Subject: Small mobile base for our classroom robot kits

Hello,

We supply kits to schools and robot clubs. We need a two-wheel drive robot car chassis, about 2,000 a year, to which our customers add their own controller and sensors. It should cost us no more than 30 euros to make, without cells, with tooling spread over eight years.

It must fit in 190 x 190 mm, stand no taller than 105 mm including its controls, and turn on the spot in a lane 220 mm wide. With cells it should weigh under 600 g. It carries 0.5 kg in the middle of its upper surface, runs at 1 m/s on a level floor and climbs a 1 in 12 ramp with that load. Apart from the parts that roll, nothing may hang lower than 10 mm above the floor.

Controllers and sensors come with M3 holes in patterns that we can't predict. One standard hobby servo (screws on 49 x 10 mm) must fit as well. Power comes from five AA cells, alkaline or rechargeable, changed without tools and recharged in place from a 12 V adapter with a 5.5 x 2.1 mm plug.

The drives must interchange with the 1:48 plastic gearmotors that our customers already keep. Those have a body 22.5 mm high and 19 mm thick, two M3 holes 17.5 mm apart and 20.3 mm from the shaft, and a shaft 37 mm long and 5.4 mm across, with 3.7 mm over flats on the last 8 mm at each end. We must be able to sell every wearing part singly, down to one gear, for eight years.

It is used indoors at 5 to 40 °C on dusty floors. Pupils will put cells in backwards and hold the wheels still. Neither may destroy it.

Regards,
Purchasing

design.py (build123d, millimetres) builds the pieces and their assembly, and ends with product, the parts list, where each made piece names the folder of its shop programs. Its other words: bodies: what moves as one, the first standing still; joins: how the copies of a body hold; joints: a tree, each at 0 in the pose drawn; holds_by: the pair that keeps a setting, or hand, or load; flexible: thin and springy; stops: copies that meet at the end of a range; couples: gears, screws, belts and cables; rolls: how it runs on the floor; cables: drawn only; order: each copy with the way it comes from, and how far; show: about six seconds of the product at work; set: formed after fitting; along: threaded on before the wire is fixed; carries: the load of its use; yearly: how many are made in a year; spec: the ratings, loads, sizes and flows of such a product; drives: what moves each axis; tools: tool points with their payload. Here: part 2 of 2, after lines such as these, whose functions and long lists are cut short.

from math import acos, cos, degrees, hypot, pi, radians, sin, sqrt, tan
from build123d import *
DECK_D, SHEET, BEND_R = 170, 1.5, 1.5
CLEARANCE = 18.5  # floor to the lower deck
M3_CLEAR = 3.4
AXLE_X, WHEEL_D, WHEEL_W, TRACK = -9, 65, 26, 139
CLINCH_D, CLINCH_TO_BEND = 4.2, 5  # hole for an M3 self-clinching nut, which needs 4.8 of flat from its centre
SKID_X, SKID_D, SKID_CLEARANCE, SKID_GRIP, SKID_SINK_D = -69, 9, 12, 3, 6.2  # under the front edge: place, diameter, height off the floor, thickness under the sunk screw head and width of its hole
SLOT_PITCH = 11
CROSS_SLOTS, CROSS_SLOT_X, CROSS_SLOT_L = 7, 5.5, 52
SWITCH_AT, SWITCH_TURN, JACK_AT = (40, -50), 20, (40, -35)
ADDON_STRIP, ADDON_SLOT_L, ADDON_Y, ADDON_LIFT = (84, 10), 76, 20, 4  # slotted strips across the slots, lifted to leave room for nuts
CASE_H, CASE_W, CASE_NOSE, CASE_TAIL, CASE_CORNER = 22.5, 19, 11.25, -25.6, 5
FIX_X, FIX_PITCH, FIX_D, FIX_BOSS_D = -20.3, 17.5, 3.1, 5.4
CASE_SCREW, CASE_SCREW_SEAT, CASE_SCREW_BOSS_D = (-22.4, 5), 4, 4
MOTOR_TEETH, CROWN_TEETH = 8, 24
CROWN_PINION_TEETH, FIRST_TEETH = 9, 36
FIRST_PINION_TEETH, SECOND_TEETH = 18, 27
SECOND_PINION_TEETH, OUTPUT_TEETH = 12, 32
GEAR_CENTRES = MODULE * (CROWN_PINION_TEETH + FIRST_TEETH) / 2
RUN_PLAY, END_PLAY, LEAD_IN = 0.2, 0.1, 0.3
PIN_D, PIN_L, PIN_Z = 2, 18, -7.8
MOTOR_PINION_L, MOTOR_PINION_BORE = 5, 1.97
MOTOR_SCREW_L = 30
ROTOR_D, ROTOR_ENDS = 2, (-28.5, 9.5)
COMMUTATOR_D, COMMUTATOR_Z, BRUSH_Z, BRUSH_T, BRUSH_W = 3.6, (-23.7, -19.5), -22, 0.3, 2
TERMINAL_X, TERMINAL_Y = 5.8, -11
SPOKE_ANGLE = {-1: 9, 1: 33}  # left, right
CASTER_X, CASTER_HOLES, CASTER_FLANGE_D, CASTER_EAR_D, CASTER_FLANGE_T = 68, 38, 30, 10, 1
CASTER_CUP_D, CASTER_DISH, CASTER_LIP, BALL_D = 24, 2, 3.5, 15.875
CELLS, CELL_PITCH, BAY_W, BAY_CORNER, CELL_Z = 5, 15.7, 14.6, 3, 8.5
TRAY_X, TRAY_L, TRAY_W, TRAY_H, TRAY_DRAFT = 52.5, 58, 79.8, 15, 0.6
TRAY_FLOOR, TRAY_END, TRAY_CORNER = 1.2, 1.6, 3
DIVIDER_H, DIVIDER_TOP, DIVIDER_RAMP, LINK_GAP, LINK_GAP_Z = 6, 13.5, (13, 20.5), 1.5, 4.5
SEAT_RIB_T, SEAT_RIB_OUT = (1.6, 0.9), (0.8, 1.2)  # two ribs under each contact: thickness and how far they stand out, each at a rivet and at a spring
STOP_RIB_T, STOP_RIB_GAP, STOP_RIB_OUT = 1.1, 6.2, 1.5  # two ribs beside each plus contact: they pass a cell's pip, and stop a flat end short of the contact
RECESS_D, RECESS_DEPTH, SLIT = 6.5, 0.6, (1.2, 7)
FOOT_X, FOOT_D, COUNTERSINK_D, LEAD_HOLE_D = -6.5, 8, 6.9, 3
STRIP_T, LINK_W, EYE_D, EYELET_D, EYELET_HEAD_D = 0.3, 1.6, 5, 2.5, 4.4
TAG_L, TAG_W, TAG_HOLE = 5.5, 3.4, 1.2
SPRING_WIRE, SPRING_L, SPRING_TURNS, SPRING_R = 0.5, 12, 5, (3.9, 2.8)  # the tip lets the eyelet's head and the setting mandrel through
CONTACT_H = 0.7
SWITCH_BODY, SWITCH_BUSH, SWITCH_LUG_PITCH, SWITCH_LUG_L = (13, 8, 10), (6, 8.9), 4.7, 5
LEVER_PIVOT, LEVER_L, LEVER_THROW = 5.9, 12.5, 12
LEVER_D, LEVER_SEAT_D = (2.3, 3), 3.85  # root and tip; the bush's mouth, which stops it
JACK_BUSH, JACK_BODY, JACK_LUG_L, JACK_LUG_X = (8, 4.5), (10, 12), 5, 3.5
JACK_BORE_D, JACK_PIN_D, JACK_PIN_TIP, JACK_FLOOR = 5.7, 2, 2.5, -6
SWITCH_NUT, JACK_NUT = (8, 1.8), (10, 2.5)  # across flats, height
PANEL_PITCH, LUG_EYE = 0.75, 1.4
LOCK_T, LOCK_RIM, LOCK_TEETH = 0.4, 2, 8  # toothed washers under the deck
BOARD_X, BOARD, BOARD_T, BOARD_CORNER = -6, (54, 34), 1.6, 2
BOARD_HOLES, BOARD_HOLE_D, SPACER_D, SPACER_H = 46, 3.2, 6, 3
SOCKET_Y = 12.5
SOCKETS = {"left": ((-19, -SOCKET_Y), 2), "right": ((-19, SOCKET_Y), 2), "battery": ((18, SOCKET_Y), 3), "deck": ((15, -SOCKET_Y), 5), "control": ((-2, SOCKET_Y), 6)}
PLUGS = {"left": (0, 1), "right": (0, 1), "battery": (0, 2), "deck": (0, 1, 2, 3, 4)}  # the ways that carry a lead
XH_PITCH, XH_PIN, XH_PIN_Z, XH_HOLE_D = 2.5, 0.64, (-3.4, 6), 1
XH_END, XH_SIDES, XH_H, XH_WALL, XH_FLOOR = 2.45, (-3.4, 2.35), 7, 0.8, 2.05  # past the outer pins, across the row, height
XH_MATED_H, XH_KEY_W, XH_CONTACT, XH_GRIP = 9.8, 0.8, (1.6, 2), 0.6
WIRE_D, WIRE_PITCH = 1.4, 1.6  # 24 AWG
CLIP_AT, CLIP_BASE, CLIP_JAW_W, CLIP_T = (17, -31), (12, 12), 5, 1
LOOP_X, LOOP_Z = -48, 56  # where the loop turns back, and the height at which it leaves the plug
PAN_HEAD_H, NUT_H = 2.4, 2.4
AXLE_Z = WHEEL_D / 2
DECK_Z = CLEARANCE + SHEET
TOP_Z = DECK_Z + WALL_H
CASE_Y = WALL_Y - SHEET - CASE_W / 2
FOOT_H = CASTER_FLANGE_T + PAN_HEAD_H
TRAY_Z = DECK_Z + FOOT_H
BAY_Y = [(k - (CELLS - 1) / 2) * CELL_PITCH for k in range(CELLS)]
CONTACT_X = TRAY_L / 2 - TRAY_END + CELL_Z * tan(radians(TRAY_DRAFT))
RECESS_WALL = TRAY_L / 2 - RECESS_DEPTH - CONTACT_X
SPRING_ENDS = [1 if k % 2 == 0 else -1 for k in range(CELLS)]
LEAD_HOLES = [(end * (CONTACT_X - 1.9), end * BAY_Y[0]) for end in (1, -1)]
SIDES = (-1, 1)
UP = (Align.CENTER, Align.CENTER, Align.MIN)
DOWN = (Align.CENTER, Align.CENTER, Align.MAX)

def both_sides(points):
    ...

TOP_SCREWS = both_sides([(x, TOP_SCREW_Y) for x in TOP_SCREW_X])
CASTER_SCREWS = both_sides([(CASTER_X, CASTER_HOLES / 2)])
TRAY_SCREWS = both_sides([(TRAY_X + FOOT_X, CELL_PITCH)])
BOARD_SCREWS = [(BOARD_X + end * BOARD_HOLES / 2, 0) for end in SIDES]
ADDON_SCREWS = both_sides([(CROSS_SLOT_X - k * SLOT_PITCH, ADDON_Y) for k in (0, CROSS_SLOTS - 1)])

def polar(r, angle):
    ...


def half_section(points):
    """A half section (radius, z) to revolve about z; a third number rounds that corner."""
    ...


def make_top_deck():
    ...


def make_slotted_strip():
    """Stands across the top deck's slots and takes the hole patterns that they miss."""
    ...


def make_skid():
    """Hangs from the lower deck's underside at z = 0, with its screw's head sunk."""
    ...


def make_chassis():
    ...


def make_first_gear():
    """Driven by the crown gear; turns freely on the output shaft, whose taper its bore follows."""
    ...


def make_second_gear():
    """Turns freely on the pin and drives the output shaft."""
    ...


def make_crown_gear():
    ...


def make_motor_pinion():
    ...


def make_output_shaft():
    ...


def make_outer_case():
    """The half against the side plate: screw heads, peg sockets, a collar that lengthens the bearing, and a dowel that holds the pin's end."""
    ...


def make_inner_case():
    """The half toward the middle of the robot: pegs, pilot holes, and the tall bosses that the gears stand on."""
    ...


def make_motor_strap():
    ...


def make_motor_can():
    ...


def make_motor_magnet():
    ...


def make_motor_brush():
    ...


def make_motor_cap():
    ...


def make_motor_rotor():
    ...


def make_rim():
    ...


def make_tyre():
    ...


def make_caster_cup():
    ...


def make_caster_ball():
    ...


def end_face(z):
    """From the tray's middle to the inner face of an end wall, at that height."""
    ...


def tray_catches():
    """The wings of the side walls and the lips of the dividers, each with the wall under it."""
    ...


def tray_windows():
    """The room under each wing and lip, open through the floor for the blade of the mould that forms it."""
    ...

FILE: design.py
def make_battery_tray():
    end, lean = TRAY_L / 2, TRAY_H * tan(radians(TRAY_DRAFT))
    with BuildPart(mode=Mode.PRIVATE) as bay:
        with BuildSketch(Plane.XY.offset(TRAY_FLOOR)):
            Rectangle(2 * end_face(TRAY_FLOOR), BAY_W)
        extrude(amount=TRAY_H, taper=-TRAY_DRAFT)
        fillet(bay.edges().filter_by(Axis.X).group_by(Axis.Z)[0], BAY_CORNER)
    with BuildPart() as tray:
        with BuildSketch(Plane.YZ) as section:
            Polygon((-TRAY_W / 2, 0), (TRAY_W / 2, 0), (TRAY_W / 2 - lean, TRAY_H), (lean - TRAY_W / 2, TRAY_H), align=None)
            fillet(section.vertices().group_by(Axis.Y)[-1], TRAY_CORNER - 0.1)
        extrude(amount=end, both=True)
        with Locations([(0, y) for y in BAY_Y]):
            add(bay.part, mode=Mode.SUBTRACT)
        with BuildSketch(Plane.XZ):  # dividers: low in the middle, and open at each end for the links, which leaves their high ends free to spring
            x = end_face(LINK_GAP_Z)
            Polygon((0, DIVIDER_H), (DIVIDER_RAMP[0], DIVIDER_H), (DIVIDER_RAMP[1], DIVIDER_TOP), (x - LINK_GAP - 0.3, DIVIDER_TOP), (x - LINK_GAP, LINK_GAP_Z),
                    (x, LINK_GAP_Z), (end_face(TRAY_H), TRAY_H), (0, TRAY_H), align=None)
            mirror(about=Plane.YZ)
        extrude(amount=BAY_Y[-1], both=True, mode=Mode.SUBTRACT)
        with BuildSketch(*(Plane.XZ.offset(side * TRAY_W / 2) for side in SIDES)):  # side walls: straight up to the cells' axis
            Polygon((-CONTACT_X, CELL_Z), (CONTACT_X, CELL_Z), (end_face(TRAY_H), TRAY_H), (-end_face(TRAY_H), TRAY_H), align=None)
        extrude(amount=BAY_W / 2, both=True, mode=Mode.SUBTRACT)
        add(tray_catches())
        add(tray_windows(), mode=Mode.SUBTRACT)
        for wall in SIDES:  # a link's eye or a spring rests on each pair of ribs until it is riveted, and a tag's tail stands between them
            for y, spring_end in zip(BAY_Y, SPRING_ENDS):
                r, out, thick = (SPRING_R[0] + SPRING_WIRE / 2, SEAT_RIB_OUT[1], SEAT_RIB_T[1]) if wall == spring_end else (EYE_D / 2, SEAT_RIB_OUT[0], SEAT_RIB_T[0])
                with BuildSketch(Plane.XY.offset(TRAY_FLOOR)), Locations((wall * CONTACT_X, y)), GridLocations(0, TAG_W + RUN_PLAY + thick, 1, 2):
                    Rectangle(2 * out, thick)
                extrude(amount=CELL_Z - TRAY_FLOOR - sqrt((r + END_PLAY) ** 2 - (TAG_W / 2 + END_PLAY) ** 2), taper=TRAY_DRAFT)
                if wall != spring_end:  # a reversed cell's flat end rests on these, which end just under the link
                    with BuildSketch(Plane.XY.offset(TRAY_FLOOR)), Locations((wall * CONTACT_X, y)), GridLocations(0, STOP_RIB_GAP + STOP_RIB_T, 1, 2):
                        Rectangle(2 * STOP_RIB_OUT, STOP_RIB_T)
                    extrude(amount=CELL_Z - LINK_W / 2 - RUN_PLAY - TRAY_FLOOR, taper=TRAY_DRAFT)
        for turn in (0, 180):
            with Locations(Plane.YZ.rotated((0, 0, turn)).offset(end)):
                with Locations([(y, CELL_Z) for y in BAY_Y]):
                    CounterBoreHole((EYELET_D + END_PLAY) / 2, RECESS_D / 2, RECESS_DEPTH, TRAY_END)
                with Locations([(y + CELL_PITCH / 2, CELL_Z) for y in BAY_Y[1::2]]):
                    Box(*SLIT, TRAY_END, align=DOWN, mode=Mode.SUBTRACT)
        with BuildSketch(), Locations(both_sides([(FOOT_X, CELL_PITCH)])):
            Circle(FOOT_D / 2)
        extrude(amount=-FOOT_H, taper=2)
        with Locations(both_sides([(FOOT_X, CELL_PITCH)])), Locations((0, 0, TRAY_FLOOR)):
            CounterSinkHole(M3_CLEAR / 2, COUNTERSINK_D / 2, counter_sink_angle=90)  # ISO 10642 M3
        with Locations(LEAD_HOLES):
            Hole(LEAD_HOLE_D / 2)
    return tray.part


def make_cell_link():
    with BuildPart() as link:
        with BuildSketch() as outline:
            Rectangle(CELL_PITCH, LINK_W)
            with GridLocations(CELL_PITCH, 0, 2, 1):
                Circle(EYE_D / 2)
            fillet(outline.vertices().filter_by_position(Axis.X, -CELL_PITCH / 2, CELL_PITCH / 2), 0.8)
            with GridLocations(CELL_PITCH, 0, 2, 1):
                Circle((EYELET_D + END_PLAY) / 2, mode=Mode.SUBTRACT)
        extrude(amount=STRIP_T)
    return link.part


def make_solder_tag():
    with BuildPart() as tag:
        with BuildSketch() as outline:
            Circle(EYE_D / 2)
            with Locations((0, TAG_L / 2)):
                SlotCenterToCenter(TAG_L, TAG_W, rotation=90)
            fillet(outline.vertices().filter_by_position(Axis.Y, 1, TAG_L - 1), 0.5)
            Circle((EYELET_D + END_PLAY) / 2, mode=Mode.SUBTRACT)
            with Locations((0, TAG_L)):
                Circle(TAG_HOLE / 2, mode=Mode.SUBTRACT)
        extrude(amount=STRIP_T)
    return tag.part


def make_cell_spring():
    eye, (base, tip), low = (EYELET_D + SPRING_WIRE) / 2 + 0.1, SPRING_R, SPRING_WIRE / 2
    points = []
    for k in range(8 * (SPRING_TURNS + 2) - 1):
        turns = k / 8
        if turns < 1.75:
            r, z = eye + (base - eye) * (turns / 1.75) ** 2, low
        else:
            along = (turns - 1.75) / SPRING_TURNS
            r, z = base + (tip - base) * along, low + (SPRING_L - SPRING_WIRE) * along
        points.append((*polar(r, 360 * turns), z))
    with BuildPart() as spring:
        with BuildLine():
            coil = Spline(*points)
        with BuildSketch(Plane(coil @ 0, z_dir=coil % 0)):
            Circle(SPRING_WIRE / 2)
        sweep()
    return spring.part


def eyelet(grip, head_h, hollow):
    """As set: z = 0 is the end wall's inner face, and the rolled end lies in the recess outside."""
    head, shank, bore, out = EYELET_HEAD_D / 2, EYELET_D / 2, 0.9, -RECESS_WALL
    middle = [(bore, grip + head_h)] if hollow else [(0, grip + head_h), (0, grip), (bore, grip)]
    with BuildPart(mode=Mode.PRIVATE) as rivet:
        revolve(half_section([(bore, out - 0.5, 0.3), (head, out - 0.5, 0.4), (head, out), (shank, out), (shank, grip), (head, grip), (head, grip + head_h, 0.6 * head_h), *middle]))
    return rivet.part


def make_spring_eyelet():
    return eyelet(STRIP_T + SPRING_WIRE, 0.3, hollow=True)


def make_contact_rivet():
    """Its head is the plus contact of a bay."""
    return eyelet(STRIP_T, CONTACT_H, hollow=False)


# ---------------------------------------------------------------- switch and jack (bought)


def make_switch_case():
    length, width, height = SWITCH_BODY
    with BuildPart() as case:
        with Locations((0, 0, -0.5)):
            Box(length, width - 1, height - 0.5, align=DOWN)
        fillet(case.edges().filter_by(Axis.Z), 0.6)
    return case.part


def make_switch_bush():
    (length, width, height), (bush_d, bush_l) = SWITCH_BODY, SWITCH_BUSH
    with BuildPart() as bush:
        Box(length, width, 0.5, align=DOWN)
        with GridLocations(0, width - 0.5, 1, 2):
            Box(length - 4, 0.5, height - 2, align=DOWN)
        Cylinder(bush_d / 2, bush_l, align=UP)
        chamfer(bush.edges().group_by(Axis.Z)[-1], 0.4)
        with Locations((0, 0, bush_l)):
            Hole(LEVER_SEAT_D / 2, bush_l - LEVER_PIVOT + LEVER_SEAT_D / 2)
    return bush.part


def make_switch_lever():
    with BuildPart() as lever:
        Sphere((LEVER_SEAT_D - END_PLAY) / 2)
        revolve(half_section([(0, 0), (LEVER_D[0] / 2, 0), (LEVER_D[1] / 2, LEVER_L, 1.3), (0, LEVER_L)]))
    return lever.part


def lug_outline(length):
    with BuildSketch(mode=Mode.PRIVATE) as lug:
        Rectangle(2, length, align=(Align.CENTER, Align.MAX))
        fillet(lug.vertices().group_by(Axis.Y)[0], 0.7)
        with Locations((0, LUG_EYE - length)):
            Circle(0.55, mode=Mode.SUBTRACT)
    return Plane.YZ * lug.sketch


def make_switch_lug():
    with BuildPart() as lug:
        extrude(lug_outline(SWITCH_LUG_L), 0.4, both=True)
    return lug.part


def make_jack_shell():
    (bush_d, bush_l), (body_d, body_l) = JACK_BUSH, JACK_BODY
    with BuildPart() as shell:
        revolve(half_section([(JACK_BORE_D / 2, bush_l, 0.3), (bush_d / 2, bush_l, 0.3), (bush_d / 2, 0), (body_d / 2, 0), (body_d / 2, -body_l, 0.5), (JACK_BORE_D / 2, -body_l)]))
        add(make_jack_insulator(), mode=Mode.SUBTRACT)
        extrude(Pos(JACK_LUG_X, 0, -body_l) * lug_outline(JACK_LUG_L), 0.25, both=True)
    return shell.part


def make_jack_insulator():
    with BuildPart() as insulator:
        revolve(half_section([(0, -JACK_BODY[1]), (JACK_BORE_D / 2, -JACK_BODY[1]), (JACK_BORE_D / 2, -11), (3.8, -11), (3.8, JACK_FLOOR), (0, JACK_FLOOR)]))
        add(make_jack_pin(), mode=Mode.SUBTRACT)
    return insulator.part


def make_jack_pin():
    r, collar, tail = JACK_PIN_D / 2, JACK_FLOOR - 2, -JACK_BODY[1] - 0.5
    with BuildPart() as pin:
        revolve(half_section([(0, JACK_PIN_TIP), (r, JACK_PIN_TIP, 0.8), (r, collar), (r + 0.6, collar), (r + 0.6, collar - 1), (r, collar - 1), (r, tail), (0, tail)]))
        extrude(Pos(0, 0, tail) * lug_outline(JACK_LUG_L - 0.5), 0.25, both=True)
    return pin.part


# ---------------------------------------------------------------- power board and its connectors


def pin_row(ways):
    return [((k - (ways - 1) / 2) * XH_PITCH, 0) for k in range(ways)]


def socket_pins(name):
    (x, y), ways = SOCKETS[name]
    return [(x + along, y) for along, _ in pin_row(ways)]


BOARD_PINS = [pin for name in SOCKETS for pin in socket_pins(name)]
PLUG_PINS = [socket_pins(name)[way] for name, ways in PLUGS.items() for way in ways]


def make_power_board():
    with BuildPart() as board:
        with BuildSketch():
            RectangleRounded(*BOARD, BOARD_CORNER)
            with GridLocations(BOARD_HOLES, 0, 2, 1):
                Circle(BOARD_HOLE_D / 2, mode=Mode.SUBTRACT)
            with Locations(BOARD_PINS):
                Circle(XH_HOLE_D / 2, mode=Mode.SUBTRACT)
        extrude(amount=BOARD_T)
    return board.part


def xh_outline(ways, inset=0.0, key_w=0.0):
    """The socket's outline, or the plug's inside it with a key rib in front of each outer pin."""
    row, (back, front) = (ways - 1) * XH_PITCH, XH_SIDES
    with BuildSketch(mode=Mode.PRIVATE) as outline:
        with Locations((0, (back + front) / 2)):
            Rectangle(row + 2 * (XH_END - inset), front - back - 2 * inset)
        if key_w:
            with GridLocations(row, 0, 2, 1):
                Rectangle(key_w, front, align=(Align.CENTER, Align.MIN))
    return outline.sketch


def xh_socket(ways):
    with BuildPart(mode=Mode.PRIVATE) as socket:
        extrude(xh_outline(ways), XH_H)
        extrude(Plane.XY.offset(XH_FLOOR) * xh_outline(ways, XH_WALL, XH_KEY_W + END_PLAY), XH_H, mode=Mode.SUBTRACT)
        with Locations(pin_row(ways)):
            Box(XH_PIN, XH_PIN, XH_H, align=UP, mode=Mode.SUBTRACT)
    return socket.part


def xh_plug(ways):
    with BuildPart(mode=Mode.PRIVATE) as plug:
        extrude(Plane.XY.offset(XH_FLOOR) * xh_outline(ways, XH_WALL + END_PLAY / 2, XH_KEY_W), XH_MATED_H - XH_FLOOR)
        extrude(Plane.XY.offset(XH_MATED_H) * xh_outline(ways), -XH_WALL)
        with Locations(pin_row(ways)):
            Box(*XH_CONTACT, XH_MATED_H, align=UP, mode=Mode.SUBTRACT)
    return plug.part


def make_socket_pin():
    with BuildPart() as pin:
        with BuildSketch(Plane.XY.offset(XH_PIN_Z[0])):
            Rectangle(XH_PIN, XH_PIN)
        extrude(amount=XH_PIN_Z[1] - XH_PIN_Z[0])
    return pin.part


def make_plug_contact():
    with BuildPart() as contact:
        with BuildSketch(Plane.XY.offset(XH_FLOOR)):
            Rectangle(*XH_CONTACT)
            Rectangle(XH_GRIP, XH_GRIP, mode=Mode.SUBTRACT)
        extrude(amount=XH_MATED_H - XH_FLOOR)
    return contact.part


def make_spacer(height=SPACER_H):
    with BuildPart() as spacer:
        Cylinder(SPACER_D / 2, height, align=UP)
        Hole(BOARD_HOLE_D / 2)
    return spacer.part


def make_cable_clip():
    """Stuck on at z = 0; its jaw pinches the leads, which run along x, against the base."""
    width, jaw = CLIP_BASE[1], -CLIP_T - WIRE_D
    with BuildPart() as clip:
        with BuildSketch():
            RectangleRounded(*CLIP_BASE, CLIP_T)
        extrude(amount=-CLIP_T)
        with BuildSketch(Plane.YZ) as hook:
            Polygon((width / 2, -CLIP_T), (width / 2, jaw - CLIP_T), (CLIP_T - width / 2, jaw - CLIP_T), (CLIP_T - width / 2, jaw + LEAD_IN), (1.5 * CLIP_T - width / 2, jaw + LEAD_IN),
                    (2 * CLIP_T - width / 2, jaw), (width / 2 - CLIP_T, jaw), (width / 2 - CLIP_T, -CLIP_T), align=None)
            fillet(hook.vertices().group_by(Axis.Y)[0], CLIP_T)
        extrude(amount=CLIP_JAW_W / 2, both=True)
    return clip.part


# ---------------------------------------------------------------- fasteners (bought)


def pan_screw(d, length, head_d, head_h, point):
    with BuildPart(mode=Mode.PRIVATE) as screw:
        revolve(half_section([(0, head_h), (head_d / 2, head_h, 0.7 * head_h), (head_d / 2, 0), (d / 2, 0), (d / 2, point - length), (d / 2 - min(point, 0.4 * d), -length), (0, -length)]))
        with BuildSketch(Plane.XZ, mode=Mode.PRIVATE) as wing:
            Polygon((-d / 2, head_h), (-d / 6, 0.35 * head_h), (d / 6, 0.35 * head_h), (d / 2, head_h), align=None)
        for turn in (0, 90):
            extrude(wing.sketch.rotate(Axis.Z, turn), d / 9, both=True, mode=Mode.SUBTRACT)
    return screw.part


def m3_screw(length):
    return pan_screw(3, length, 5.6, PAN_HEAD_H, 0.35)


def make_motor_screw():
    """A button head, low enough for the rim to pass."""
    with BuildPart() as screw:
        revolve(half_section([(0, 1.65), (1.2, 1.65), (2.85, 0.66, 0.8), (2.85, 0), (1.5, 0), (1.5, 0.35 - MOTOR_SCREW_L), (1.15, -MOTOR_SCREW_L), (0, -MOTOR_SCREW_L)]))
        with BuildSketch(Plane.XY.offset(1.65)):
            RegularPolygon(1, 6, major_radius=False)
        extrude(amount=-1.1, mode=Mode.SUBTRACT)
    return screw.part


def make_case_screw():
    return pan_screw(2, 10, 3.8, 1.65, 1.6)


def make_tray_screw():
    with BuildPart() as screw:
        revolve(half_section([(0, 0), (3.35, 0), (1.5, -1.85), (1.5, -11.7), (1.2, -12), (0, -12)]))
        with BuildSketch():
            RegularPolygon(1, 6, major_radius=False)
        extrude(amount=-1.3, mode=Mode.SUBTRACT)
    return screw.part


def hex_nut(d, flats, height):
    with BuildPart(mode=Mode.PRIVATE) as nut:
        with BuildSketch():
            RegularPolygon(flats / 2, 6, major_radius=False)
        extrude(amount=height)
        edge, corner = 0.48 * flats, 0.6 * flats
        rise = (corner - edge) * tan(radians(30))
        revolve(half_section([(d / 2, 0), (edge, 0), (corner, rise), (corner, height - rise), (edge, height), (d / 2, height)]), mode=Mode.INTERSECT)
    return nut.part


def make_lock_nut():
    with BuildPart() as nut:
        add(hex_nut(3, 5.5, NUT_H))
        revolve(half_section([(1.5, NUT_H), (2.6, NUT_H), (2.6, 4, 0.5), (1.5, 4)]))  # nylon insert
    return nut.part


def lock_washer(d):
    with BuildPart(mode=Mode.PRIVATE) as washer:
        with BuildSketch():
            Circle(d / 2 + LOCK_RIM)
            Circle((d + RUN_PLAY) / 2, mode=Mode.SUBTRACT)
            with PolarLocations(d / 2, LOCK_TEETH):
                Rectangle(LOCK_RIM, LOCK_RIM / 2, mode=Mode.SUBTRACT)
        extrude(amount=LOCK_T)
    return washer.part


def make_switch_nut():
    return hex_nut(SWITCH_BUSH[0], *SWITCH_NUT)


def make_jack_nut():
    return hex_nut(JACK_BUSH[0], *JACK_NUT)


def make_clinch_nut():
    with BuildPart() as nut:
        revolve(half_section([(1.5, -0.9), (CLINCH_D / 2, -0.9), (CLINCH_D / 2, 0), (3.15, 0), (3.15, 1.5), (1.5, 1.5)]))
    return nut.part


def make_gear_pin():
    with BuildPart() as pin:
        Cylinder(PIN_D / 2, PIN_L, align=UP)
        chamfer(pin.edges().filter_by(GeomType.CIRCLE), 0.2)
    return pin.part


# ---------------------------------------------------------------- places


def meshed(angle, teeth, other_teeth, toward):
    """The angle of a gear that lies in the direction `toward` from one standing at `angle`, tooth in gap."""
    return toward + 180 + (180 - teeth * (angle - toward)) / other_teeth


def gear_angles(side):
    output = -side * SPOKE_ANGLE[side]
    second = meshed(output, OUTPUT_TEETH, SECOND_PINION_TEETH, 180)
    first = meshed(second, SECOND_TEETH, FIRST_PINION_TEETH, 0)
    crown = meshed(first, FIRST_TEETH, CROWN_PINION_TEETH, 180)
    rotor = 180 / MOTOR_TEETH - (crown - 180) * CROWN_TEETH / MOTOR_TEETH
    return {"output": output, "second": second, "first": first, "crown": crown, "rotor": rotor}


def gearbox(side):
    return Pos(AXLE_X, side * CASE_Y, AXLE_Z) * Rot(-90 * side, 0, 0)


def gear(side, name):
    return gearbox(side) * Pos(-GEAR_CENTRES * (name in ("second", "crown")), 0) * Rot(0, 0, gear_angles(side)[name])


def motor(side):
    return gearbox(side) * Plane.YZ.offset(CASE_TAIL).location


def rotor(side):
    return motor(side) * Rot(0, 0, gear_angles(side)["rotor"])


def wheel(side):
    return gear(side, "output") * Pos(0, 0, TRACK / 2 - CASE_Y)


def contact(end, y):
    """On the inner face of an end wall of the tray (1 rear, -1 front): z into the bay, y up."""
    return Plane((TRAY_X + end * CONTACT_X, y, TRAY_Z + CELL_Z), x_dir=(0, -end, 0), z_dir=(-end, 0, 0)).location


FLIP = Rot(180, 0, 0)
SWITCH = Pos(*SWITCH_AT, TOP_Z - LOCK_T) * Rot(0, 0, SWITCH_TURN)
JACK = Pos(*JACK_AT, TOP_Z - LOCK_T) * Rot(0, 0, 90)
ON_BOARD = Pos(BOARD_X, 0, DECK_Z + SPACER_H + BOARD_T)
MOTOR_SCREWS = [gearbox(side) * Pos(spot) for side in SIDES for spot in both_sides([(FIX_X, FIX_PITCH / 2)])]
LINKS = [contact(-SPRING_ENDS[k], BAY_Y[k] + CELL_PITCH / 2) for k in range(CELLS - 1)]
TAGS = [contact(end, end * BAY_Y[0]) * Rot(0, 0, 180) for end in (1, -1)]  # minus, plus


# ---------------------------------------------------------------- wiring


ABOVE, BELOW = (0, 0, 1), (0, 0, -1)


def spot(place, *point):
    return list((place * Pos(*point)).position)


def wire(colour, *stations):
    return {"d": WIRE_D, "finish": f"{colour} plastic", "through": [["frame", list(at), list(way)] for at, way in stations]}


def plug(name, pin, way=BELOW):
    """Where a lead is crimped into a plug."""
    return spot(ON_BOARD, *socket_pins(name)[pin], XH_MATED_H), way


def switch_lug(k):
    return spot(SWITCH, k * SWITCH_LUG_PITCH, 1, LUG_EYE - SWITCH_BODY[2] - SWITCH_LUG_L)


def jack_lug(x):
    return spot(JACK, x, 1, LUG_EYE - JACK_BODY[1] - JACK_LUG_L)


def motor_lead(side, upper):
    """From a motor terminal, inside the screws' tips and down into its plug. Red is the upper one on both sides, so like signals roll both wheels the same way."""
    start = spot(motor(side), (-side if upper else side) * (TERMINAL_X + BRUSH_T / 2), TERMINAL_Y, BRUSH_Z)
    end = plug("left" if side < 0 else "right", 0 if upper else 1)
    lane, crest = (19, 41.5) if upper else (15, 44)
    return wire("red" if upper else "black", (start, (0, -side, 0)), ((start[0] + 10, side * lane, start[2] + (0.5 if upper else 5)), (1, -side * 0.4, 0.1 if upper else 1)),
                ((end[0][0] - (7 if upper else 9.5), side * (SOCKET_Y + (0.5 if upper else -1)), crest), (1, 0, 0)), end)


def deck_lead(way, colour, *end):
    """Up from the plug, forward and back in the service loop, through the clip, and on to the jack or the switch."""
    start, lane = plug("deck", way, ABOVE), (way - 2) * WIRE_PITCH
    (x, y), clip_z, r = CLIP_AT, TOP_Z - CLIP_T - WIRE_D / 2, (-SOCKET_Y - CLIP_AT[1]) / 2
    roll = lambda angle: polar(lane, angle)  # the leads stand one above the other in the loop, and lie side by side in the clip
    return wire(colour, start, ((start[0][0], -SOCKET_Y, LOOP_Z - 12), ABOVE), ((BOARD_X + 2, -SOCKET_Y, LOOP_Z + lane), (-1, 0, 0)),
                ((LOOP_X + r, -SOCKET_Y, LOOP_Z + 1 + lane), (-1, 0, 0.1)), ((LOOP_X, y + r, LOOP_Z + 4 + lane), (0, -1, 0.25)), ((LOOP_X + r, y, LOOP_Z + 8 + lane), (1, 0, 0.25)),
                ((x - 24, y - roll(45)[0], clip_z - 6 + roll(45)[1]), (1, 0, 0.3)), ((x - CLIP_BASE[0] / 2, y - lane, clip_z), (1, 0, 0)), ((x + CLIP_JAW_W / 2 + 1, y - lane, clip_z), (1, 0, 0)), *end)


def tray_lead(end):
    """From a solder tag, down through the tray's floor."""
    x, y, z = spot(TAGS[end < 0], 0, TAG_L, STRIP_T + WIRE_D / 2)
    return ((x, y, z), (0, 0, -1)), ((x - end * (z - UNDER_TRAY), y, UNDER_TRAY), (-end, 0, 0))


UNDER_TRAY = DECK_Z + FOOT_H / 2
LEFT, RIGHT = 1, 2
WAYS = {2: "Two-way", 3: "Three-way", 5: "Five-way", 6: "Six-way"}
MOTOR_UNIT = "brushed DC motor, size 130, knurled shaft, 3-9 V, 17000 rpm and 1 A stalled at 6 V"
SWITCH_UNIT = "changeover toggle switch MTS-102, 6 A"
JACK_UNIT = "panel jack 5.5 x 2.1, 3 A"
SOCKET_UNIT = "JST XH socket, top entry, 3 A"
PLUG_UNIT = "JST XH plug with crimp contacts, 3 A"
CASTER_UNIT = "ball caster CY-15A"


def made(name, material, finish):
    return {name: {"folder": name.lower().replace(" ", "_"), "material": material, "finish": finish}}


def thread(male, d, z0, z1):
    return [{"male": male, "d": d, "pitch": PANEL_PITCH, "from": [0, 0, z0], "to": [0, 0, z1]}]


def named(piece, numbers):
    return [f"{piece}-{n}" for n in numbers]


def pair(n):
    """The numbers of the two copies that drive n has of a piece."""
    return 2 * n - 1, 2 * n


def drive_train(name, side, n):
    """Bodies, joints, meshes and joins of one drive."""
    y = side * CASE_Y
    shaft, pin = [AXLE_X, y, AXLE_Z], [AXLE_X - GEAR_CENTRES, y, AXLE_Z]
    turning = {"wheel": (["Output shaft", "Rim", "Tyre"], shaft, [0, 1, 0]), "second gear": (["Second gear"], pin, [0, 1, 0]), "first gear": (["First gear"], shaft, [0, 1, 0]),
               "crown gear": (["Crown gear"], pin, [0, 1, 0]), "rotor": (["Motor rotor", "Motor pinion"], [AXLE_X + CASE_TAIL, y, AXLE_Z], [1, 0, 0])}
    meshes = [("second gear", "wheel", -OUTPUT_TEETH / SECOND_PINION_TEETH, "Second gear", "Output shaft"),
              ("first gear", "second gear", -SECOND_TEETH / FIRST_PINION_TEETH, "First gear", "Second gear"),
              ("crown gear", "first gear", -FIRST_TEETH / CROWN_PINION_TEETH, "Crown gear", "First gear"), ("rotor", "crown gear", -side * CROWN_TEETH / MOTOR_TEETH, "Motor pinion", "Crown gear")]
    joins = [("Motor pinion", "Motor rotor", "press"), ("Gear pin", "Inner gear case", "press"), ("Rim", "Output shaft", "press"),
             ("Tyre", "Rim", "press"),  # stretched on between the flanges
             ("Motor strap", "Outer gear case", "snap"), ("Motor strap", "Inner gear case", "snap")]  # stretched over the hooks' lips
    return {
        "bodies": {f"{name} {body}": [f"{piece}-{n}" for piece in pieces] for body, (pieces, _, _) in turning.items()},
        "joints": [{"name": f"{name} {body}", "type": "hinge", "on": "frame", "moves": f"{name} {body}", "at": at, "axis": axis} for body, (_, at, axis) in turning.items()],
        "couples": [{"follows": f"{name} {a}", "drive": f"{name} {b}", "ratio": ratio, "between": [f"{p}-{n}", f"{q}-{n}"]} for a, b, ratio, p, q in meshes],
        "joins": [[f"{a}-{n}", f"{b}-{n}", how] for a, b, how in joins],
        "drives": [{"joint": f"{name} wheel", "by": [f"Motor can-{n}", f"Motor rotor-{n}"], "rated": 0.03, "peak": 0.08, "speed": 1800, "brake": False}],
    }


def put(names, way=None, travel=30):
    return {"put": [names] if isinstance(names, str) else names, **({"from": list(way), "travel": travel} if way else {})}


def gearmotor_steps(side, n):
    out = (0, side, 0)
    motor_parts = [f"Motor can-{n}", f"Motor end cap-{n}", f"Motor rotor-{n}", *named("Motor magnet", pair(n)), *named("Motor brush", pair(n))]
    return [
        {"group": f"gearmotor {n}", "steps": [
            put(f"Inner gear case-{n}"), *(put(f"{piece}-{n}", out, 40) for piece in ("Gear pin", "Crown gear", "First gear", "Second gear", "Output shaft", "Outer gear case")),
            put(named("Case screw", pair(n)), out),
            {"group": f"motor {n}", "steps": [put(motor_parts), put(f"Motor pinion-{n}", (1, 0, 0), 10)]}, put(f"@motor {n}", (-1, 0, 0)),
            put(f"Motor strap-{n}", (-1, 0, 0))]},
        {"put": [f"@gearmotor {n}"], "path": [[0, -side * 11, 0], [-110, 0, 0]]},
        put(named("Motor screw", pair(n)), out, 40), put(named("Motor nut", pair(n)), (0, -side, 0), 12),
    ]


def holder_steps():
    """One loose part at a time: each is laid on its ribs and riveted from its bay before the next comes."""
    def riveted(part, rivet, end):
        return [put(part, ABOVE, 15), {"put": [rivet], "path": [[-end * 16, 0, 0], [0, 0, 15]]}]

    steps = [put("Battery tray-1")]
    for n, end in enumerate(SPRING_ENDS, 1):
        steps += riveted(f"Cell link-{n}" if n < CELLS else "Solder tag-2", f"Contact rivet-{n}", -end)
    steps.append(put("Solder tag-1", ABOVE, 15))
    for n, end in enumerate(SPRING_ENDS, 1):
        steps += riveted(f"Cell spring-{n}", f"Spring eyelet-{n}", end)
    return steps


def connector(name, housing, metal, places):
    """The copies of one socket or plug: its housing and its pins or contacts."""
    ways = SOCKETS[name][1]
    number = [other for other, (_, count) in SOCKETS.items() if count == ways].index(name) + 1
    return [f"{WAYS[ways]} {housing}-{number}", *named(metal, [places.index(pin) + 1 for pin in socket_pins(name) if pin in places])]


def along_lever(length):
    return spot(Rot(0, 0, SWITCH_TURN) * Rot(0, LEVER_THROW, 0), 0, 0, length)


def wheel_steps(side, n):
    return [{"group": f"wheel {n}", "steps": [put(f"Rim-{n}"), put(f"Tyre-{n}", (0, -side, 0))]}, put(f"@wheel {n}", (0, side, 0))]


if __name__ == "__main__":
    nut = make_lock_nut()

    def copies(piece, places):
        return [place * piece for place in places]

    assembly = Compound(children=[
        Pos(0, 0, CLEARANCE) * make_chassis(),  # Chassis-1
        Pos(0, 0, TOP_Z) * make_top_deck(),  # Top deck-1
        *copies(make_clinch_nut(), [Pos(x, y, TOP_Z - SHEET) * FLIP for x, y in TOP_SCREWS]),  # Clinch nut
        *copies(m3_screw(6), [Pos(x, y, TOP_Z + SHEET) for x, y in TOP_SCREWS]),  # Deck screw
        *copies(make_outer_case(), [gearbox(s) for s in SIDES]),  # Outer gear case
        *copies(make_inner_case(), [gearbox(s) * FLIP for s in SIDES]),  # Inner gear case
        *copies(make_case_screw(), [gearbox(s) * Pos(x, y, CASE_SCREW_SEAT) for s in SIDES for x, y in both_sides([CASE_SCREW])]),  # Case screw
        *copies(make_gear_pin(), [gearbox(s) * Pos(-GEAR_CENTRES, 0, PIN_Z) for s in SIDES]),  # Gear pin
        *copies(make_crown_gear(), [gear(s, "crown") for s in SIDES]),  # Crown gear
        *copies(make_first_gear(), [gear(s, "first") for s in SIDES]),  # First gear
        *copies(make_second_gear(), [gear(s, "second") for s in SIDES]),  # Second gear
        *copies(make_output_shaft(), [gear(s, "output") for s in SIDES]),  # Output shaft
        *copies(make_motor_pinion(), [rotor(s) * Pos(0, 0, ROTOR_ENDS[1] - MOTOR_PINION_L) for s in SIDES]),  # Motor pinion
        *copies(make_motor_can(), [motor(s) for s in SIDES]),  # Motor can
        *copies(make_motor_magnet(), [motor(s) * Rot(0, 0, turn) for s in SIDES for turn in (0, 180)]),  # Motor magnet
        *copies(make_motor_cap(), [motor(s) for s in SIDES]),  # Motor end cap
        *copies(make_motor_brush(), [motor(s) * Pos(0, 0, BRUSH_Z) * Rot(0, turn, 0) for s in SIDES for turn in (0, 180)]),  # Motor brush
        *copies(make_motor_rotor(), [rotor(s) for s in SIDES]),  # Motor rotor
        *copies(make_motor_strap(), [gearbox(s) for s in SIDES]),  # Motor strap
        *copies(make_motor_screw(), [place * Pos(0, 0, CASE_W / 2 + SHEET) for place in MOTOR_SCREWS]),  # Motor screw
        *copies(nut, [place * Pos(0, 0, -CASE_W / 2) * FLIP for place in MOTOR_SCREWS]),  # Motor nut
        *copies(make_rim(), [wheel(s) for s in SIDES]),  # Rim
        *copies(make_tyre(), [wheel(s) for s in SIDES]),  # Tyre
        Pos(CASTER_X, 0, DECK_Z) * make_caster_cup(),  # Caster cup-1
        Pos(CASTER_X, 0, BALL_D / 2) * make_caster_ball(),  # Caster ball-1
        *copies(m3_screw(8), [Pos(x, y, DECK_Z + CASTER_FLANGE_T) for x, y in CASTER_SCREWS]),  # Caster screw
        Pos(TRAY_X, 0, TRAY_Z) * make_battery_tray(),  # Battery tray-1
        *copies(make_cell_link(), LINKS),  # Cell link
        *copies(make_solder_tag(), TAGS),  # Solder tag
        *copies(make_cell_spring(), [contact(end, y) * Pos(0, 0, STRIP_T) for end, y in zip(SPRING_ENDS, BAY_Y)]),  # Cell spring
        *copies(make_spring_eyelet(), [contact(end, y) for end, y in zip(SPRING_ENDS, BAY_Y)]),  # Spring eyelet
        *copies(make_contact_rivet(), [contact(-end, y) for end, y in zip(SPRING_ENDS, BAY_Y)]),  # Contact rivet
        *copies(make_tray_screw(), [Pos(x, y, TRAY_Z + TRAY_FLOOR - 0.1) for x, y in TRAY_SCREWS]),  # Tray screw
        SWITCH * make_switch_case(),  # Switch case-1
        SWITCH * make_switch_bush(),  # Switch bush-1
        SWITCH * Pos(0, 0, LEVER_PIVOT) * Rot(0, LEVER_THROW, 0) * make_switch_lever(),  # Switch lever-1
        *copies(make_switch_lug(), [SWITCH * Pos(k * SWITCH_LUG_PITCH, 0, -SWITCH_BODY[2]) for k in (-1, 0, 1)]),  # Switch lug
        SWITCH * lock_washer(SWITCH_BUSH[0]),  # Switch washer-1
        SWITCH * Pos(0, 0, LOCK_T + SHEET) * make_switch_nut(),  # Switch nut-1
        JACK * make_jack_shell(),  # Jack shell-1
        JACK * make_jack_insulator(),  # Jack insulator-1
        JACK * make_jack_pin(),  # Jack pin-1
        JACK * lock_washer(JACK_BUSH[0]),  # Jack washer-1
        Pos(*JACK_AT, TOP_Z + SHEET) * Rot(0, 0, 10) * make_jack_nut(),  # Jack nut-1
        *copies(make_spacer(), [Pos(x, y, DECK_Z) for x, y in BOARD_SCREWS]),  # Spacer
        ON_BOARD * Pos(0, 0, -BOARD_T) * make_power_board(),  # Power board-1
        *copies(xh_socket(2), [ON_BOARD * Pos(at) for at, ways in SOCKETS.values() if ways == 2]),  # Two-way socket
        ON_BOARD * Pos(SOCKETS["battery"][0]) * xh_socket(3),  # Three-way socket-1
        ON_BOARD * Pos(SOCKETS["deck"][0]) * xh_socket(5),  # Five-way socket-1
        ON_BOARD * Pos(SOCKETS["control"][0]) * xh_socket(6),  # Six-way socket-1
        *copies(make_socket_pin(), [ON_BOARD * Pos(at) for at in BOARD_PINS]),  # Socket pin
        *copies(xh_plug(2), [ON_BOARD * Pos(at) for at, ways in SOCKETS.values() if ways == 2]),  # Two-way plug
        ON_BOARD * Pos(SOCKETS["battery"][0]) * xh_plug(3),  # Three-way plug-1
        ON_BOARD * Pos(SOCKETS["deck"][0]) * xh_plug(5),  # Five-way plug-1
        *copies(make_plug_contact(), [ON_BOARD * Pos(at) for at in PLUG_PINS]),  # Plug contact
        Pos(*CLIP_AT, TOP_Z) * make_cable_clip(),  # Cable clip-1
        *copies(m3_screw(12), [Pos(x, y, DECK_Z + SPACER_H + BOARD_T) for x, y in BOARD_SCREWS]),  # Board screw
        *copies(nut, [Pos(x, y, CLEARANCE) * FLIP for x, y in CASTER_SCREWS + TRAY_SCREWS + BOARD_SCREWS]),  # Deck nut
        *copies(make_slotted_strip(), [Pos(CROSS_SLOT_X - (CROSS_SLOTS - 1) * SLOT_PITCH / 2, s * ADDON_Y, TOP_Z + SHEET + ADDON_LIFT) for s in SIDES]),  # Slotted strip
        *copies(make_spacer(ADDON_LIFT), [Pos(x, y, TOP_Z + SHEET) for x, y in ADDON_SCREWS]),  # Strip spacer
        *copies(m3_screw(12), [Pos(x, y, TOP_Z + 2 * SHEET + ADDON_LIFT) for x, y in ADDON_SCREWS]),  # Strip screw
        *copies(nut, [Pos(x, y, TOP_Z) * FLIP for x, y in ADDON_SCREWS]),  # Strip nut
        Pos(SKID_X, 0, CLEARANCE) * make_skid(),  # Skid-1
        Pos(SKID_X, 0, CLEARANCE - SKID_GRIP) * FLIP * m3_screw(10),  # Skid screw-1
        Pos(SKID_X, 0, DECK_Z) * nut,  # Skid nut-1
    ])

left, right = drive_train("left", -1, LEFT), drive_train("right", 1, RIGHT)
BLACK, YELLOW, WHITE = "#242527 paint", "#e6d43c plastic", "white plastic"
product = {
    "name": "Two-wheel round aluminium robot chassis",
    "yearly": 2000,
    "pieces": {
        **made("Chassis", "aluminium 5052-H32", BLACK),
        **made("Top deck", "aluminium 5052-H32", BLACK),
        **made("Slotted strip", "aluminium 5052-H32", BLACK),
        **made("Skid", "acetal (POM)", "black plastic"),
        # The output shaft runs directly in the case, so the case is a bearing plastic. Teeth and bores pair unlike plastics, and are greased.
        **made("Outer gear case", "acetal (POM)", YELLOW),
        **made("Inner gear case", "acetal (POM)", YELLOW),
        **made("Motor pinion", "PA6", WHITE),
        **made("Crown gear", "acetal (POM)", WHITE),
        **made("First gear", "PA6", WHITE),
        **made("Second gear", "acetal (POM)", WHITE),
        **made("Output shaft", "PBT-GF30", WHITE),
        "Motor strap": {"folder": "motor_strap", "material": "TPU", "finish": "clear", "flexible": True},
        **made("Rim", "ABS", "black plastic"),
        **made("Tyre", "rubber NR", "black rubber"),
        **made("Battery tray", "PP", "black plastic"),
        **made("Cell link", "brass C260", "nickel"),
        **made("Solder tag", "brass C260", "nickel"),
        **made("Power board", "FR4", "black"),
        "Motor can": {"bought": MOTOR_UNIT, "material": "steel", "finish": "zinc steel", "grams": 5.8},
        "Motor magnet": {"bought": MOTOR_UNIT, "material": "ferrite", "finish": "dark grey", "grams": 2.2},
        "Motor end cap": {"bought": MOTOR_UNIT, "material": "PA6", "finish": "#efece0 plastic", "grams": 0.8},
        "Motor brush": {"bought": MOTOR_UNIT, "material": "phosphor bronze", "finish": "copper", "grams": 0.1},
        "Motor rotor": {"bought": MOTOR_UNIT, "material": "steel", "finish": "steel", "grams": 7},
        "Caster cup": {"bought": CASTER_UNIT, "material": "steel", "finish": "zinc steel", "grams": 26},
        "Caster ball": {"bought": CASTER_UNIT, "material": "steel", "finish": "chrome", "grams": 16.4},
        "Cell spring": {"bought": "conical AA battery spring, 0.5 wire", "material": "spring steel", "finish": "nickel", "grams": 0.2, "flexible": True},
        "Spring eyelet": {"bought": "tubular rivet DIN 7340 2.5 x 3.5", "material": "brass C260", "finish": "nickel", "grams": 0.1, "set": True},
        "Contact rivet": {"bought": "semi-tubular contact rivet 2.5 x 3", "material": "brass C260", "finish": "nickel", "grams": 0.15, "set": True},
        "Switch case": {"bought": SWITCH_UNIT, "material": "PA6", "finish": "#3f7fc4 plastic", "grams": 1.6},
        "Switch bush": {"bought": SWITCH_UNIT, "material": "brass", "finish": "nickel", "grams": 2.4, "threads": thread(True, SWITCH_BUSH[0], 0, SWITCH_BUSH[1])},
        "Switch lever": {"bought": SWITCH_UNIT, "material": "brass", "finish": "chrome", "grams": 0.7},

        "Switch lug": {"bought": SWITCH_UNIT, "material": "brass", "finish": "silver", "grams": 0.06},
        "Switch nut": {"bought": "panel nut M6x0.75, 8 across flats", "material": "brass", "finish": "nickel", "grams": 0.4, "threads": thread(False, SWITCH_BUSH[0], 0, SWITCH_NUT[1])},
        "Jack shell": {"bought": JACK_UNIT, "material": "brass", "finish": "nickel", "grams": 6, "threads": thread(True, JACK_BUSH[0], 0, JACK_BUSH[1])},
        "Jack insulator": {"bought": JACK_UNIT, "material": "PA6", "finish": "black plastic", "grams": 0.2},
        "Jack pin": {"bought": JACK_UNIT, "material": "brass", "finish": "nickel", "grams": 0.4},
        "Jack nut": {"bought": "panel nut M8x0.75, 10 across flats", "material": "brass", "finish": "nickel", "grams": 0.7, "threads": thread(False, JACK_BUSH[0], 0, JACK_NUT[1])},
        "Switch washer": {"bought": "toothed lock washer 6.2 x 10 x 0.4", "material": "spring steel", "finish": "nickel", "grams": 0.13},
        "Jack washer": {"bought": "toothed lock washer 8.2 x 12 x 0.4", "material": "spring steel", "finish": "nickel", "grams": 0.17},
        "Two-way socket": {"bought": SOCKET_UNIT, "material": "PA6", "finish": "black plastic", "grams": 0.2},  # B2B-XH-A
        "Three-way socket": {"bought": SOCKET_UNIT, "material": "PA6", "finish": "black plastic", "grams": 0.25},  # B3B-XH-A
        "Five-way socket": {"bought": SOCKET_UNIT, "material": "PA6", "finish": "black plastic", "grams": 0.4},  # B5B-XH-A
        "Six-way socket": {"bought": SOCKET_UNIT, "material": "PA6", "finish": "black plastic", "grams": 0.45},  # B6B-XH-A
        "Socket pin": {"bought": SOCKET_UNIT, "material": "brass", "finish": "tin", "grams": 0.03},
        "Two-way plug": {"bought": PLUG_UNIT, "material": "PA6", "finish": "black plastic", "grams": 0.15},  # XHP-2
        "Three-way plug": {"bought": PLUG_UNIT, "material": "PA6", "finish": "black plastic", "grams": 0.2},  # XHP-3
        "Five-way plug": {"bought": PLUG_UNIT, "material": "PA6", "finish": "black plastic", "grams": 0.3},  # XHP-5
        "Plug contact": {"bought": PLUG_UNIT, "material": "phosphor bronze", "finish": "tin", "grams": 0.05},
        "Cable clip": {"bought": "self-adhesive flat cable clip 12 x 12", "material": "PA6", "finish": "black plastic", "grams": 0.25},
        "Spacer": {"bought": "nylon spacer 3.2 x 6 x 3", "material": "PA6", "finish": "black plastic", "grams": 0.07},
        "Strip spacer": {"bought": "nylon spacer 3.2 x 6 x 4", "material": "PA6", "finish": "black plastic", "grams": 0.09},
        "Gear pin": {"bought": "ISO2338 2x18"},
        "Case screw": {"bought": "TAPPING 2x10"},
        "Clinch nut": {"bought": "CLINCH M3"},
        "Deck screw": {"bought": "ISO7045 M3x6", "finish": "nickel"},  # with a nylon locking patch
        "Caster screw": {"bought": "ISO7045 M3x8", "finish": "nickel"},
        "Board screw": {"bought": "ISO7045 M3x12", "finish": "blackened steel"},
        "Strip screw": {"bought": "ISO7045 M3x12", "finish": "blackened steel"},
        "Skid screw": {"bought": "ISO7045 M3x10", "finish": "blackened steel"},
        "Motor screw": {"bought": f"ISO7380 M3x{MOTOR_SCREW_L}", "finish": "nickel"},
        "Tray screw": {"bought": "ISO10642 M3x12", "finish": "blackened steel"},
        **{name: {"bought": "ISO10511 M3", "finish": "nickel"} for name in ("Motor nut", "Deck nut", "Strip nut", "Skid nut")},
    },
    "bodies": {"frame": ["Chassis-1"], **left["bodies"], **right["bodies"], "caster ball": ["Caster ball-1"], "switch lever": ["Switch lever-1"]},
    "joins": [
        *left["joins"], *right["joins"],
        *([nut, "Chassis-1", "press"] for nut in named("Clinch nut", range(1, len(TOP_SCREWS) + 1))),
        *([rivet, "Battery tray-1", "stake"] for piece in ("Spring eyelet", "Contact rivet") for rivet in named(piece, range(1, CELLS + 1))),
        *([pin, "Power board-1", "solder"] for pin in named("Socket pin", range(1, len(BOARD_PINS) + 1))),
        # Each contact's leaves grip its pin, and pull off by hand
        *([f"Plug contact-{n}", f"Socket pin-{BOARD_PINS.index(pin) + 1}", "press"] for n, pin in enumerate(PLUG_PINS, 1)),
        ["Cable clip-1", "Top deck-1", "glue"],
    ],
    "joints": [
        *left["joints"], *right["joints"],
        {"name": "caster", "type": "ball", "on": "frame", "moves": "caster ball", "at": [CASTER_X, 0, BALL_D / 2], "axis": [0, 1, 0]},
        # 0 is off and charge, the other end run. The toggle's own spring holds it at each end
        {"name": "switch", "type": "hinge", "on": "frame", "moves": "switch lever", "at": spot(SWITCH, 0, 0, LEVER_PIVOT), "axis": [*polar(1, SWITCH_TURN + 90), 0],
         "range": [-2 * LEVER_THROW, 0], "holds_by": ["Switch bush-1", "Switch lever-1"]},
    ],
    "stops": [{"joint": "switch", "at": at, "between": ["Switch lever-1", "Switch bush-1"]} for at in (-2 * LEVER_THROW, 0)],
    "couples": left["couples"] + right["couples"],
    "drives": left["drives"] + right["drives"],
    "rolls": {"along": [-1, 0, 0], "wheels": [["left wheel", "Tyre-1"], ["right wheel", "Tyre-2"], ["caster.turn", "Caster ball-1"]]},
    # It stands on two wheels and one caster: the load's centre belongs behind the axle, and the controller ramps the speed down and into reverse.
    "tools": [{"on": "Top deck-1", "at": [0, 0, TOP_Z + SHEET], "payload_kg": 0.5}],
    "carries": [{"on": ["Top deck-1"], "newtons": 5}],
    # Cells: five AA in series through the links, 7.5 V (6 V rechargeable), 0.5 A running, 2 A at most; three-way plug, then a resettable fuse (2 A hold) before all else,
    # and a MOSFET (12 A) that bars cells put in backwards.
    # Stop: the toggle (6 A) takes the fused plus on its middle lug. One throw is the run rail, so the other cuts driver, motors and controller. Five-way plug.
    # Motors: each on its own bridge of a DRV8833 (1.5 A a bridge), which limits it to 1 A, through its own resettable fuse (0.4 A hold, 0.8 A trip)
    # that opens on a lasting stall; a red and a black 24 AWG lead with a two-way plug (3 A a pole).
    # Controller: the buyer's, on the top deck. Its lead passes the servo opening or a slot beside it to the six-way socket: minus, two inputs for each motor,
    # run rail (0.5 A). Without it the bridges stay off. There are no brakes, encoders, sensors or fans.
    # Charge rail: 12 V at the jack's pin, through a diode, a two-transistor current limiter and a second diode to the toggle's off throw: 0.1 A into flat or full NiMH cells,
    # none if one lies backwards, since ribs keep it off its plus contact, and it tapers off at 1.55 V a cell. The pin is dead without an adapter; the sleeve, which touches the deck, is minus.
    # Each lead is crimped with its insulation at the plug, and hooked through its eye and soldered at the other end before its part is fitted.
    "cables": [
        wire("red", *tray_lead(-1), ((37, 26, UNDER_TRAY), (0, -1, 0)), ((31, 20.5, UNDER_TRAY), (-1, 0, 0)), ((20, 21.5, UNDER_TRAY), (-1, 0.2, 0)), ((12, 24.5, 31), (-0.2, 0.1, 1)),
             ((10, 18.5, 43), (-0.1, -1, 0)), plug("battery", 0)),
        wire("black", *tray_lead(1), ((44, BAY_Y[0], UNDER_TRAY), (-1, 0, 0)), ((33, -14, UNDER_TRAY), (0, 1, 0)), ((33, 10, UNDER_TRAY), (0, 1, 0)), ((25, 18.5, UNDER_TRAY), (-1, 0.2, 0)),
             ((17.5, 23, 31), (-0.2, 0.4, 1)), ((15, 18.5, 43), (-0.1, -1, 0)), plug("battery", 2)),
        deck_lead(0, "black", ((29, -27, 65), (0.4, 0, -1)), (jack_lug(JACK_LUG_X), (1, -0.6, 0))),
        deck_lead(1, "brown", ((28.5, -30.5, 65.5), (0.5, -0.2, -1)), (jack_lug(0), (1, -0.3, 0))),
        deck_lead(2, "red", ((29, -34.5, 65), (0.5, -0.5, -0.8)), ((37, -41, 60), (1, -0.6, 0)), (switch_lug(1), (0.3, -1, 0))),
        deck_lead(3, "red", ((28.5, -36.5, 66), (0.6, -0.6, -0.8)), ((34.5, -42.5, 61), (1, -0.9, -0.1)), (switch_lug(0), (0.4, -1, 0))),
        deck_lead(4, "brown", ((28, -39, 66.5), (0.6, -0.7, -0.8)), ((32, -44.5, 62), (0.7, -1, -0.2)), (switch_lug(-1), (0.4, -1, 0))),
        *(motor_lead(side, upper) for side in SIDES for upper in (True, False)),
    ],
    "order": [
        put("Chassis-1"),
        put(named("Clinch nut", range(1, 5)), BELOW, 10),
        put(["Caster cup-1", "Caster ball-1"], ABOVE, 70), put(named("Caster screw", (1, 2)), ABOVE), put(named("Deck nut", (1, 2)), BELOW, 10),
        put("Skid-1", BELOW), put("Skid screw-1", BELOW), put("Skid nut-1", ABOVE, 10),
        *gearmotor_steps(-1, LEFT), *gearmotor_steps(1, RIGHT),
        {"group": "board", "steps": [put("Power board-1"), *(put(connector(name, "socket", "Socket pin", BOARD_PINS), ABOVE, 10) for name in SOCKETS)]},
        put(named("Spacer", (1, 2)), ABOVE, 70), put("@board", ABOVE, 70), put(named("Board screw", (1, 2)), ABOVE), put(named("Deck nut", (5, 6)), BELOW, 10),
        {"group": "holder", "steps": holder_steps()}, {"put": ["@holder"], "path": [[0, 0, FOOT_H + 1], [70, 0, 0]]},
        put(named("Tray screw", (1, 2)), ABOVE), put(named("Deck nut", (3, 4)), BELOW, 10),
        *(put(connector(name, "plug", "Plug contact", PLUG_PINS), ABOVE, 12) for name in PLUGS if name != "deck"),
        {"group": "top", "steps": [
            put("Top deck-1"), put(named("Strip spacer", range(1, 5)), ABOVE), put(named("Slotted strip", (1, 2)), ABOVE),
            put(named("Strip screw", range(1, 5)), ABOVE), put(named("Strip nut", range(1, 5)), BELOW, 10), put("Cable clip-1", BELOW, 10), put(["Switch washer-1", "Jack washer-1"], BELOW, 10),
            {"put": ["Switch case-1", "Switch bush-1", "Switch lever-1", *named("Switch lug", (1, 2, 3))], "path": [[0, 0, -SWITCH_BUSH[1] - 0.5], along_lever(-15)]},
            {"put": ["Switch nut-1"], "path": [[0, 0, SWITCH_BUSH[1] - SHEET], along_lever(15)]},
            put(["Jack shell-1", "Jack insulator-1", "Jack pin-1"], BELOW), put("Jack nut-1", ABOVE)]},
        # The loop is long enough for the top deck to lie beside the chassis while its plug goes in
        put(connector("deck", "plug", "Plug contact", PLUG_PINS), ABOVE, 12), put("@top", ABOVE), put(named("Deck screw", range(1, 5)), ABOVE),
        # Each wheel is pressed on against a finger on the shaft's inner end
        *wheel_steps(-1, LEFT), *wheel_steps(1, RIGHT),
    ],
    "show": [
        {"move": {"switch": -2 * LEVER_THROW}, "seconds": 0.6},
        {"move": {"roll": 220}, "seconds": 2.4},
        {"move": {"roll": 0}, "seconds": 2.4},
        {"move": {"switch": 0}, "seconds": 0.6},
    ],
    "spec": {"size": [DECK_D, DECK_D, None], "grams": 532, "volts": 7.5, "watts": 3},
}
